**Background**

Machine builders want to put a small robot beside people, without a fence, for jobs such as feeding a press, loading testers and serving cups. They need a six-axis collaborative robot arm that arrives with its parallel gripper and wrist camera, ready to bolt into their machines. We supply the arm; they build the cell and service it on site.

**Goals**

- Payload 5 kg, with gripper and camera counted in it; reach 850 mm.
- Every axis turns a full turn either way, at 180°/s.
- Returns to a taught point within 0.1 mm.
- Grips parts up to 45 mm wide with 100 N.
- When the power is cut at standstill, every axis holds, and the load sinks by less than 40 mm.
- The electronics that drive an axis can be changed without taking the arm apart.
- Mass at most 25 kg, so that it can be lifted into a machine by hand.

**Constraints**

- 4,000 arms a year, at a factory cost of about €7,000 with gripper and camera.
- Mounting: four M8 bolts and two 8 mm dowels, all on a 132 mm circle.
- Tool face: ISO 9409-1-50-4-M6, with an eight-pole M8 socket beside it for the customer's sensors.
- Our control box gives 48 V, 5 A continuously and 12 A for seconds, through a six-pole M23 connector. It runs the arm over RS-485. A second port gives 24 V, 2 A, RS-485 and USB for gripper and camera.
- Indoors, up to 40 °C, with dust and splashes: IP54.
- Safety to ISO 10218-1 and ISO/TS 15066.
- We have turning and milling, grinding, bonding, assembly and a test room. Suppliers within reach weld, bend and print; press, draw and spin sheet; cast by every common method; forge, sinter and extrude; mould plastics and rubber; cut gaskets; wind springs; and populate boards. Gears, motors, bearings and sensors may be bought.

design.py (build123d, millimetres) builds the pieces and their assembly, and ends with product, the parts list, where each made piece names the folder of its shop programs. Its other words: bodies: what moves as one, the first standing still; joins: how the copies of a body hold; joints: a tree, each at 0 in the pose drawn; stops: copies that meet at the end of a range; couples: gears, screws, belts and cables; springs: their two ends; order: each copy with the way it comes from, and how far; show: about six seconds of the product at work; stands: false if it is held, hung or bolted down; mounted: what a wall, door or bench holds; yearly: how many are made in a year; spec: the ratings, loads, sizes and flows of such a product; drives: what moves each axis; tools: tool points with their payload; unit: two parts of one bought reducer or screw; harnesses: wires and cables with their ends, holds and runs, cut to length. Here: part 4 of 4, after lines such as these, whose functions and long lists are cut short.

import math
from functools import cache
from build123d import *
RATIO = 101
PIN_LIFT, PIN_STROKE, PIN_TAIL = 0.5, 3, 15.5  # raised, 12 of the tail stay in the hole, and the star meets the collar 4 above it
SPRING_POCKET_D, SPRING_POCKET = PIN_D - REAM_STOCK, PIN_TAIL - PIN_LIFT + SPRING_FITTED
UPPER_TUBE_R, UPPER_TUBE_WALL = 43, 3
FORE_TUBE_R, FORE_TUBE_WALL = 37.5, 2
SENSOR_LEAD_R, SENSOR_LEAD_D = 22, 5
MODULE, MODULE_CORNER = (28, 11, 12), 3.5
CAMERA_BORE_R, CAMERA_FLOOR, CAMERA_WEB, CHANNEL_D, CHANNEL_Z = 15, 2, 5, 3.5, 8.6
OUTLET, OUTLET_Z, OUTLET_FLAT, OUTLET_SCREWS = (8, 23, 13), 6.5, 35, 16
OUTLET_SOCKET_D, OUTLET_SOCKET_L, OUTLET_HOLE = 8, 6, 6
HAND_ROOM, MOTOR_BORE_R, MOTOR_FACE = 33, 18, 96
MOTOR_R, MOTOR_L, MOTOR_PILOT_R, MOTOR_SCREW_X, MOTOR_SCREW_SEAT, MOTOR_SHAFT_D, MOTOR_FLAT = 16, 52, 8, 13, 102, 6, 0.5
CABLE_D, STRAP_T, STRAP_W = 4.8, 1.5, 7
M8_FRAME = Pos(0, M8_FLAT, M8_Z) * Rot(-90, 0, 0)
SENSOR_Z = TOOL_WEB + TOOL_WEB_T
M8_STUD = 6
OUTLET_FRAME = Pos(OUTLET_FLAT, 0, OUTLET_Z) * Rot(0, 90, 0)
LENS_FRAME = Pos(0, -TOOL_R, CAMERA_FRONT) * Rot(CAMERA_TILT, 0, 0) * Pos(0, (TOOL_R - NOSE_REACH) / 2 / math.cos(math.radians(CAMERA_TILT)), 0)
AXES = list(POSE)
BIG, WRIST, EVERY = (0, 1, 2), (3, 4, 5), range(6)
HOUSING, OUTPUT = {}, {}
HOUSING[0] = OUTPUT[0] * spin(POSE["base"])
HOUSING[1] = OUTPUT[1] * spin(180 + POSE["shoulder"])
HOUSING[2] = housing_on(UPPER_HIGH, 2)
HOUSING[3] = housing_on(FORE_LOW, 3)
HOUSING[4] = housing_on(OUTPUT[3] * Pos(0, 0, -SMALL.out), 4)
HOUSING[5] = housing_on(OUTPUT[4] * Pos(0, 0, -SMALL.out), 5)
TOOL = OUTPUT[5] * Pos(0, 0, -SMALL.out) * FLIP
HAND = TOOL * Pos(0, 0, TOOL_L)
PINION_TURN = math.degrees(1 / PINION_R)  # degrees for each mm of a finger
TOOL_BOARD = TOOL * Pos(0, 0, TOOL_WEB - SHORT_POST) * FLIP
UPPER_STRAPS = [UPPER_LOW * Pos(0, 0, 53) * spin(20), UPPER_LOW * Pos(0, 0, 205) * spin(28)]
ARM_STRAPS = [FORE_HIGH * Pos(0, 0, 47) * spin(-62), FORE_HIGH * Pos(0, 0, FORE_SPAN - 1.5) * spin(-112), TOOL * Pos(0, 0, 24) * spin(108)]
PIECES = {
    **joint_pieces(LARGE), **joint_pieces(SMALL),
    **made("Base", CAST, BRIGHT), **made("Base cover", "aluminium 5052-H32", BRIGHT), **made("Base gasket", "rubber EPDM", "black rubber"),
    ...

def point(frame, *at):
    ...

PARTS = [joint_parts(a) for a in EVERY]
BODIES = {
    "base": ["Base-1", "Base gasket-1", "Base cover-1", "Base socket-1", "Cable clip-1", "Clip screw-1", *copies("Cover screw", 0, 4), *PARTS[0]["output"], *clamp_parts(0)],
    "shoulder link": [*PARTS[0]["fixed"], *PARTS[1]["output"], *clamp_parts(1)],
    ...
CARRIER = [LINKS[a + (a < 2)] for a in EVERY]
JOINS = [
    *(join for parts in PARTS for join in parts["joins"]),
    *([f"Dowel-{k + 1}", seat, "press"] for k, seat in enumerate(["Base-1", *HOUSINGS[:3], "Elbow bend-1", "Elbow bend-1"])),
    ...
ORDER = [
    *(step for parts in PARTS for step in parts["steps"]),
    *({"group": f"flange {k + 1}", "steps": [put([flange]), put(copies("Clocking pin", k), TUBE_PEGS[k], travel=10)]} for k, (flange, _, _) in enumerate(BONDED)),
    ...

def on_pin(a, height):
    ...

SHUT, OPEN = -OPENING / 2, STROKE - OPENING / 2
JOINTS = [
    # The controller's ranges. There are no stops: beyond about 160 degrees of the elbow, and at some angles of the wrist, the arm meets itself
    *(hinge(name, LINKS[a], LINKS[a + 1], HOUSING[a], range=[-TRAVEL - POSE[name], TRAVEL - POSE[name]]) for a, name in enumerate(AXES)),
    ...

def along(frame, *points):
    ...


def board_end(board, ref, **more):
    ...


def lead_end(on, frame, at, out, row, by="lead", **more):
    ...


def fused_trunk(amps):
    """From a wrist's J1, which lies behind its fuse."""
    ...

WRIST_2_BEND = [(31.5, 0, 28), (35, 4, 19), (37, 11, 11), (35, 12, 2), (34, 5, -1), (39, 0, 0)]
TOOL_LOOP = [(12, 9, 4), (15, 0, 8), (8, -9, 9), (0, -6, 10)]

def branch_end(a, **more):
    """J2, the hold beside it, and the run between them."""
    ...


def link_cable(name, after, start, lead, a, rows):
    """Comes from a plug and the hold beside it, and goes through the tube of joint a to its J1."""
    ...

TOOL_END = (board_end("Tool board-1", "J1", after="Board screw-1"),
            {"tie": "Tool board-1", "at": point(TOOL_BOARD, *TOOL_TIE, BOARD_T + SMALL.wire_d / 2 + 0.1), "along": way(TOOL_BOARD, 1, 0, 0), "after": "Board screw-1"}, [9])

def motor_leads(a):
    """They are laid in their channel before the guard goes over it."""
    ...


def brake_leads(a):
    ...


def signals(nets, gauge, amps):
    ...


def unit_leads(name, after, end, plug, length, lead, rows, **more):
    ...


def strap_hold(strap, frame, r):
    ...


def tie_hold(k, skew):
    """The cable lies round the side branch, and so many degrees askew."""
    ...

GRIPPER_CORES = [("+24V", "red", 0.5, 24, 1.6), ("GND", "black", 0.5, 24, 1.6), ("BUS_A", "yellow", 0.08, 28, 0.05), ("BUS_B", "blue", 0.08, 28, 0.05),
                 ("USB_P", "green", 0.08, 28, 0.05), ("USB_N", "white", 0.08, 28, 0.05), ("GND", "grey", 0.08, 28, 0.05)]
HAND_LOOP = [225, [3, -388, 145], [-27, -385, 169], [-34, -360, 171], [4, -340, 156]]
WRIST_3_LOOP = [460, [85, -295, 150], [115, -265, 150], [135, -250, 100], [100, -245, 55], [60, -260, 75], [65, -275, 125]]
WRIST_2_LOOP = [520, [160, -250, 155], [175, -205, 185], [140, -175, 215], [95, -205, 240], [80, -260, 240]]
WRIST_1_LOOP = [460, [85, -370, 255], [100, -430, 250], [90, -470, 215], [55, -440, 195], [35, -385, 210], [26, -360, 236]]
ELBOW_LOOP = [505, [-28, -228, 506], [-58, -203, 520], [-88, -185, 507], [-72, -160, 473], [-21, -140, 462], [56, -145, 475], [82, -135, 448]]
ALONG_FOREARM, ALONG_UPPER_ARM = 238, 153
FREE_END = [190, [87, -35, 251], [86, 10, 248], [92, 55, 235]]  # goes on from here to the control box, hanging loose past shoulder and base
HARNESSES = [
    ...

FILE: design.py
    link_cable("wrist 2 cable", "Wrist flat ring-3", branch_end(5), along(HOUSING[5], *WRIST_2_BEND), 4, fused_trunk(1.2)),
    link_cable("tool cable", "Wrist flat ring-4", TOOL_END, along(TOOL_BOARD, *TOOL_LOOP), 5, fused_trunk(0.5)),
    *(leads(a) for a in EVERY for leads in (motor_leads, brake_leads)),
    unit_leads("tool socket", "Board screw-1", lead_end("Tool socket-1", TOOL * M8_FRAME, (0, 0, -M8_STUD), (0, 0, -1), (1, 0, 0)), board_end("Tool board-1", "J2", fitted_in_place=True), 23, [],
               signals(["AI0", "AI1", "DI1", "DI0", "+24V", "DO1", "DO0", "GND"], 28, {"+24V": 0.6, "GND": 0.6})),
    unit_leads("force sensor", "Board screw-1", lead_end("Force sensor-1", TOOL, (SENSOR_LEAD_R, 0, SENSOR_Z + 0.5), (0, 0, -1), (0, 1, 0)), board_end("Tool board-1", "J3", fitted_in_place=True), 30, along(TOOL, (SENSOR_LEAD_R, 0, 14), (17, 0, 6)),
               signals(["+5V", "GND", "FORCE_RX", "FORCE_TX"], 30, {"+5V": 0.1, "GND": 0.1})),
    unit_leads("outlet", "Board screw-4", lead_end("Outlet socket-1", HAND * OUTLET_FRAME, (0, 0, -OUTLET_SOCKET_L), (0, 0, -1), (0, 1, 0), pitch=0.7), board_end("Gripper board-1", "J1", fitted_in_place=True),
               72, along(HAND, (15, 0, OUTLET_Z), (2, 0, 15), (2, 0, 29), (7, -1, 39)), [(net, f"AWG{gauge} PTFE {colour}", amps) for net, colour, _, gauge, amps in GRIPPER_CORES], cover="twisted"),
    unit_leads("camera", "Board screw-4", lead_end("Camera module-1", HAND * LENS_FRAME, (0, MODULE[1] / 2, -4), (0, 1, -0.58), (1, 0, 0)), board_end("Gripper board-1", "J3", fitted_in_place=True),
               80, along(HAND, (0, -15, CHANNEL_Z), (-2, -2, 15), (-2, 0, 28), (-7, 0, 37)), signals(["+5V", "GND", "USB_P", "USB_N"], 30, {"+5V": 0.25, "GND": 0.25}), cover="twisted"),
    unit_leads("gripper motor", "Camera screw-4", lead_end("Gripper motor-1", HAND, (0, -6, MOTOR_FACE - MOTOR_L), (0, 0, -1), (1, 0, 0)), board_end("Gripper board-1", "J2"), 60, along(HAND, (-6, -15, 38), (-17, -10, 36), (-16, 8, 38), (-6, 12, 39)),
               signals(["U", "V", "W", "+24V", "BRAKE", "+5V", "GND", "HALL_A", "HALL_B", "HALL_C"], 28, {"U": 1.3, "V": 1.3, "W": 1.3})),
    {"name": "gripper cable",
     "ends": {"o": lead_end("Cable outlet-1", HAND * OUTLET_FRAME, (-OUTLET[2] / 2, 1, 5.2), (-1, 0.5, 0), (0.5, 1, 0), by="mould"), "box": {"by": "open", "body": "upper arm", "at": [100, 100, 195], "out": [0, -0.6, 0.8]}},
     "holds": {"tool": strap_hold("Short strap-3", ARM_STRAPS[2], FORE_TUBE_R), "wrist": strap_hold("Short strap-2", ARM_STRAPS[1], FORE_TUBE_R), "fore": strap_hold("Short strap-1", ARM_STRAPS[0], FORE_TUBE_R),
               "high": strap_hold("Long strap-2", UPPER_STRAPS[1], UPPER_TUBE_R), "low": strap_hold("Long strap-1", UPPER_STRAPS[0], UPPER_TUBE_R), "upper tie": tie_hold(0, 0), "lower tie": tie_hold(1, -55)},
     "runs": [["o", *HAND_LOOP, "tool", *WRIST_3_LOOP, "lower tie", *WRIST_2_LOOP, "upper tie", *WRIST_1_LOOP, "wrist",
               ALONG_FOREARM, "fore", *ELBOW_LOOP, "high", ALONG_UPPER_ARM, "low", *FREE_END, "box"]],
     "cables": [{"kind": "7x0.08 screened robot cable", "d": CABLE_D, "from": "o", "to": "box",
                 "cores": [[net, str(pin), str(pin), f"{colour} {mm2} mm2", amps] for pin, (net, colour, mm2, _, amps) in enumerate(GRIPPER_CORES, 1)]}]},
]

product = {
    "name": "Six-axis collaborative robot arm with parallel gripper",
    "yearly": 4000,
    "pieces": PIECES,
    "bodies": BODIES,
    "joins": JOINS,
    "joints": JOINTS,
    "stops": [
        *({"joint": f"finger {k}", "at": end, "between": [f"Rack-{k}", "Gripper cap-1"]} for k in (1, 2) for end in (SHUT, OPEN)),
        *({"joint": f"{name} brake pin", "at": end, "between": PARTS[a]["solenoid"]} for a, name in enumerate(AXES) for end in (0, PIN_STROKE))],
    "springs": [{"copy": PARTS[a]["spring"], "from": [CARRIER[a], on_pin(a, -SPRING_POCKET)], "to": [f"{name} brake pin", on_pin(a, PIN_LIFT - PIN_TAIL)]} for a, name in enumerate(AXES)],
    "couples": [
        *({"follows": f"{name} rotor", "drive": name, "ratio": -RATIO if a < 2 else RATIO, "between": [PARTS[a]["wave generator"], PARTS[a]["flexspline" if a < 2 else "ring gear"]], "unit": True} for a, name in enumerate(AXES)),
        *({"follows": f"finger {k}", "drive": "gripper", "ratio": 1 / PINION_TURN, "between": [f"Rack-{k}", "Pinion-1"]} for k in (1, 2))],
    "drives": [
        *({"joint": name, "by": [PARTS[a]["stator"], PARTS[a]["rotor"]], "rated": 108 if a in BIG else 14, "peak": 150 if a in BIG else 28, "speed": 180, "brake": True} for a, name in enumerate(AXES)),
        # The fingers have their full speed while they run free; on the work, 3.2 Nm less the friction of the greased ways grips with 130 N or more
        {"joint": "gripper", "by": ["Gripper motor-1", "Gripper motor shaft-1"], "rated": 3.2, "peak": 4, "speed": 540, "brake": True}],
    # The 5 kg include gripper and camera; here they come on top, which takes the shoulder a little over its rated torque
    "tools": [{"on": "Tool plate-1", "at": point(HAND, 0, 0, 0), "payload_kg": 5}],
    "harnesses": HARNESSES,
    "order": ORDER,
    "show": [
        {"move": {"gripper": round(OPEN * PINION_TURN)}, "seconds": 0.6},
        {"move": {"base": 60, "shoulder": -10, "elbow": -10, "wrist 1": -9, "wrist 2": 74}, "seconds": 1.6},
        {"move": {"shoulder": 22, "elbow": -37, "wrist 1": -4}, "seconds": 1},
        {"move": {"gripper": 0}, "seconds": 0.5},
        {"move": {"base": 25, "shoulder": -10, "elbow": -40, "wrist 1": -39, "wrist 2": 60}, "seconds": 1.2},
        {"move": {"wrist 3": -100}, "seconds": 0.9},
        {"move": {name: 0 for name in AXES}, "seconds": 1.6}],
    "stands": False,
    "mounted": ["Base-1"],
    "spec": {"grams": 20400, "volts": 48, "watts": 200, "ip": 54, "mates": [["Base-1", "PCD 132"], ["Tool plate-1", "PCD 50"]]},
}
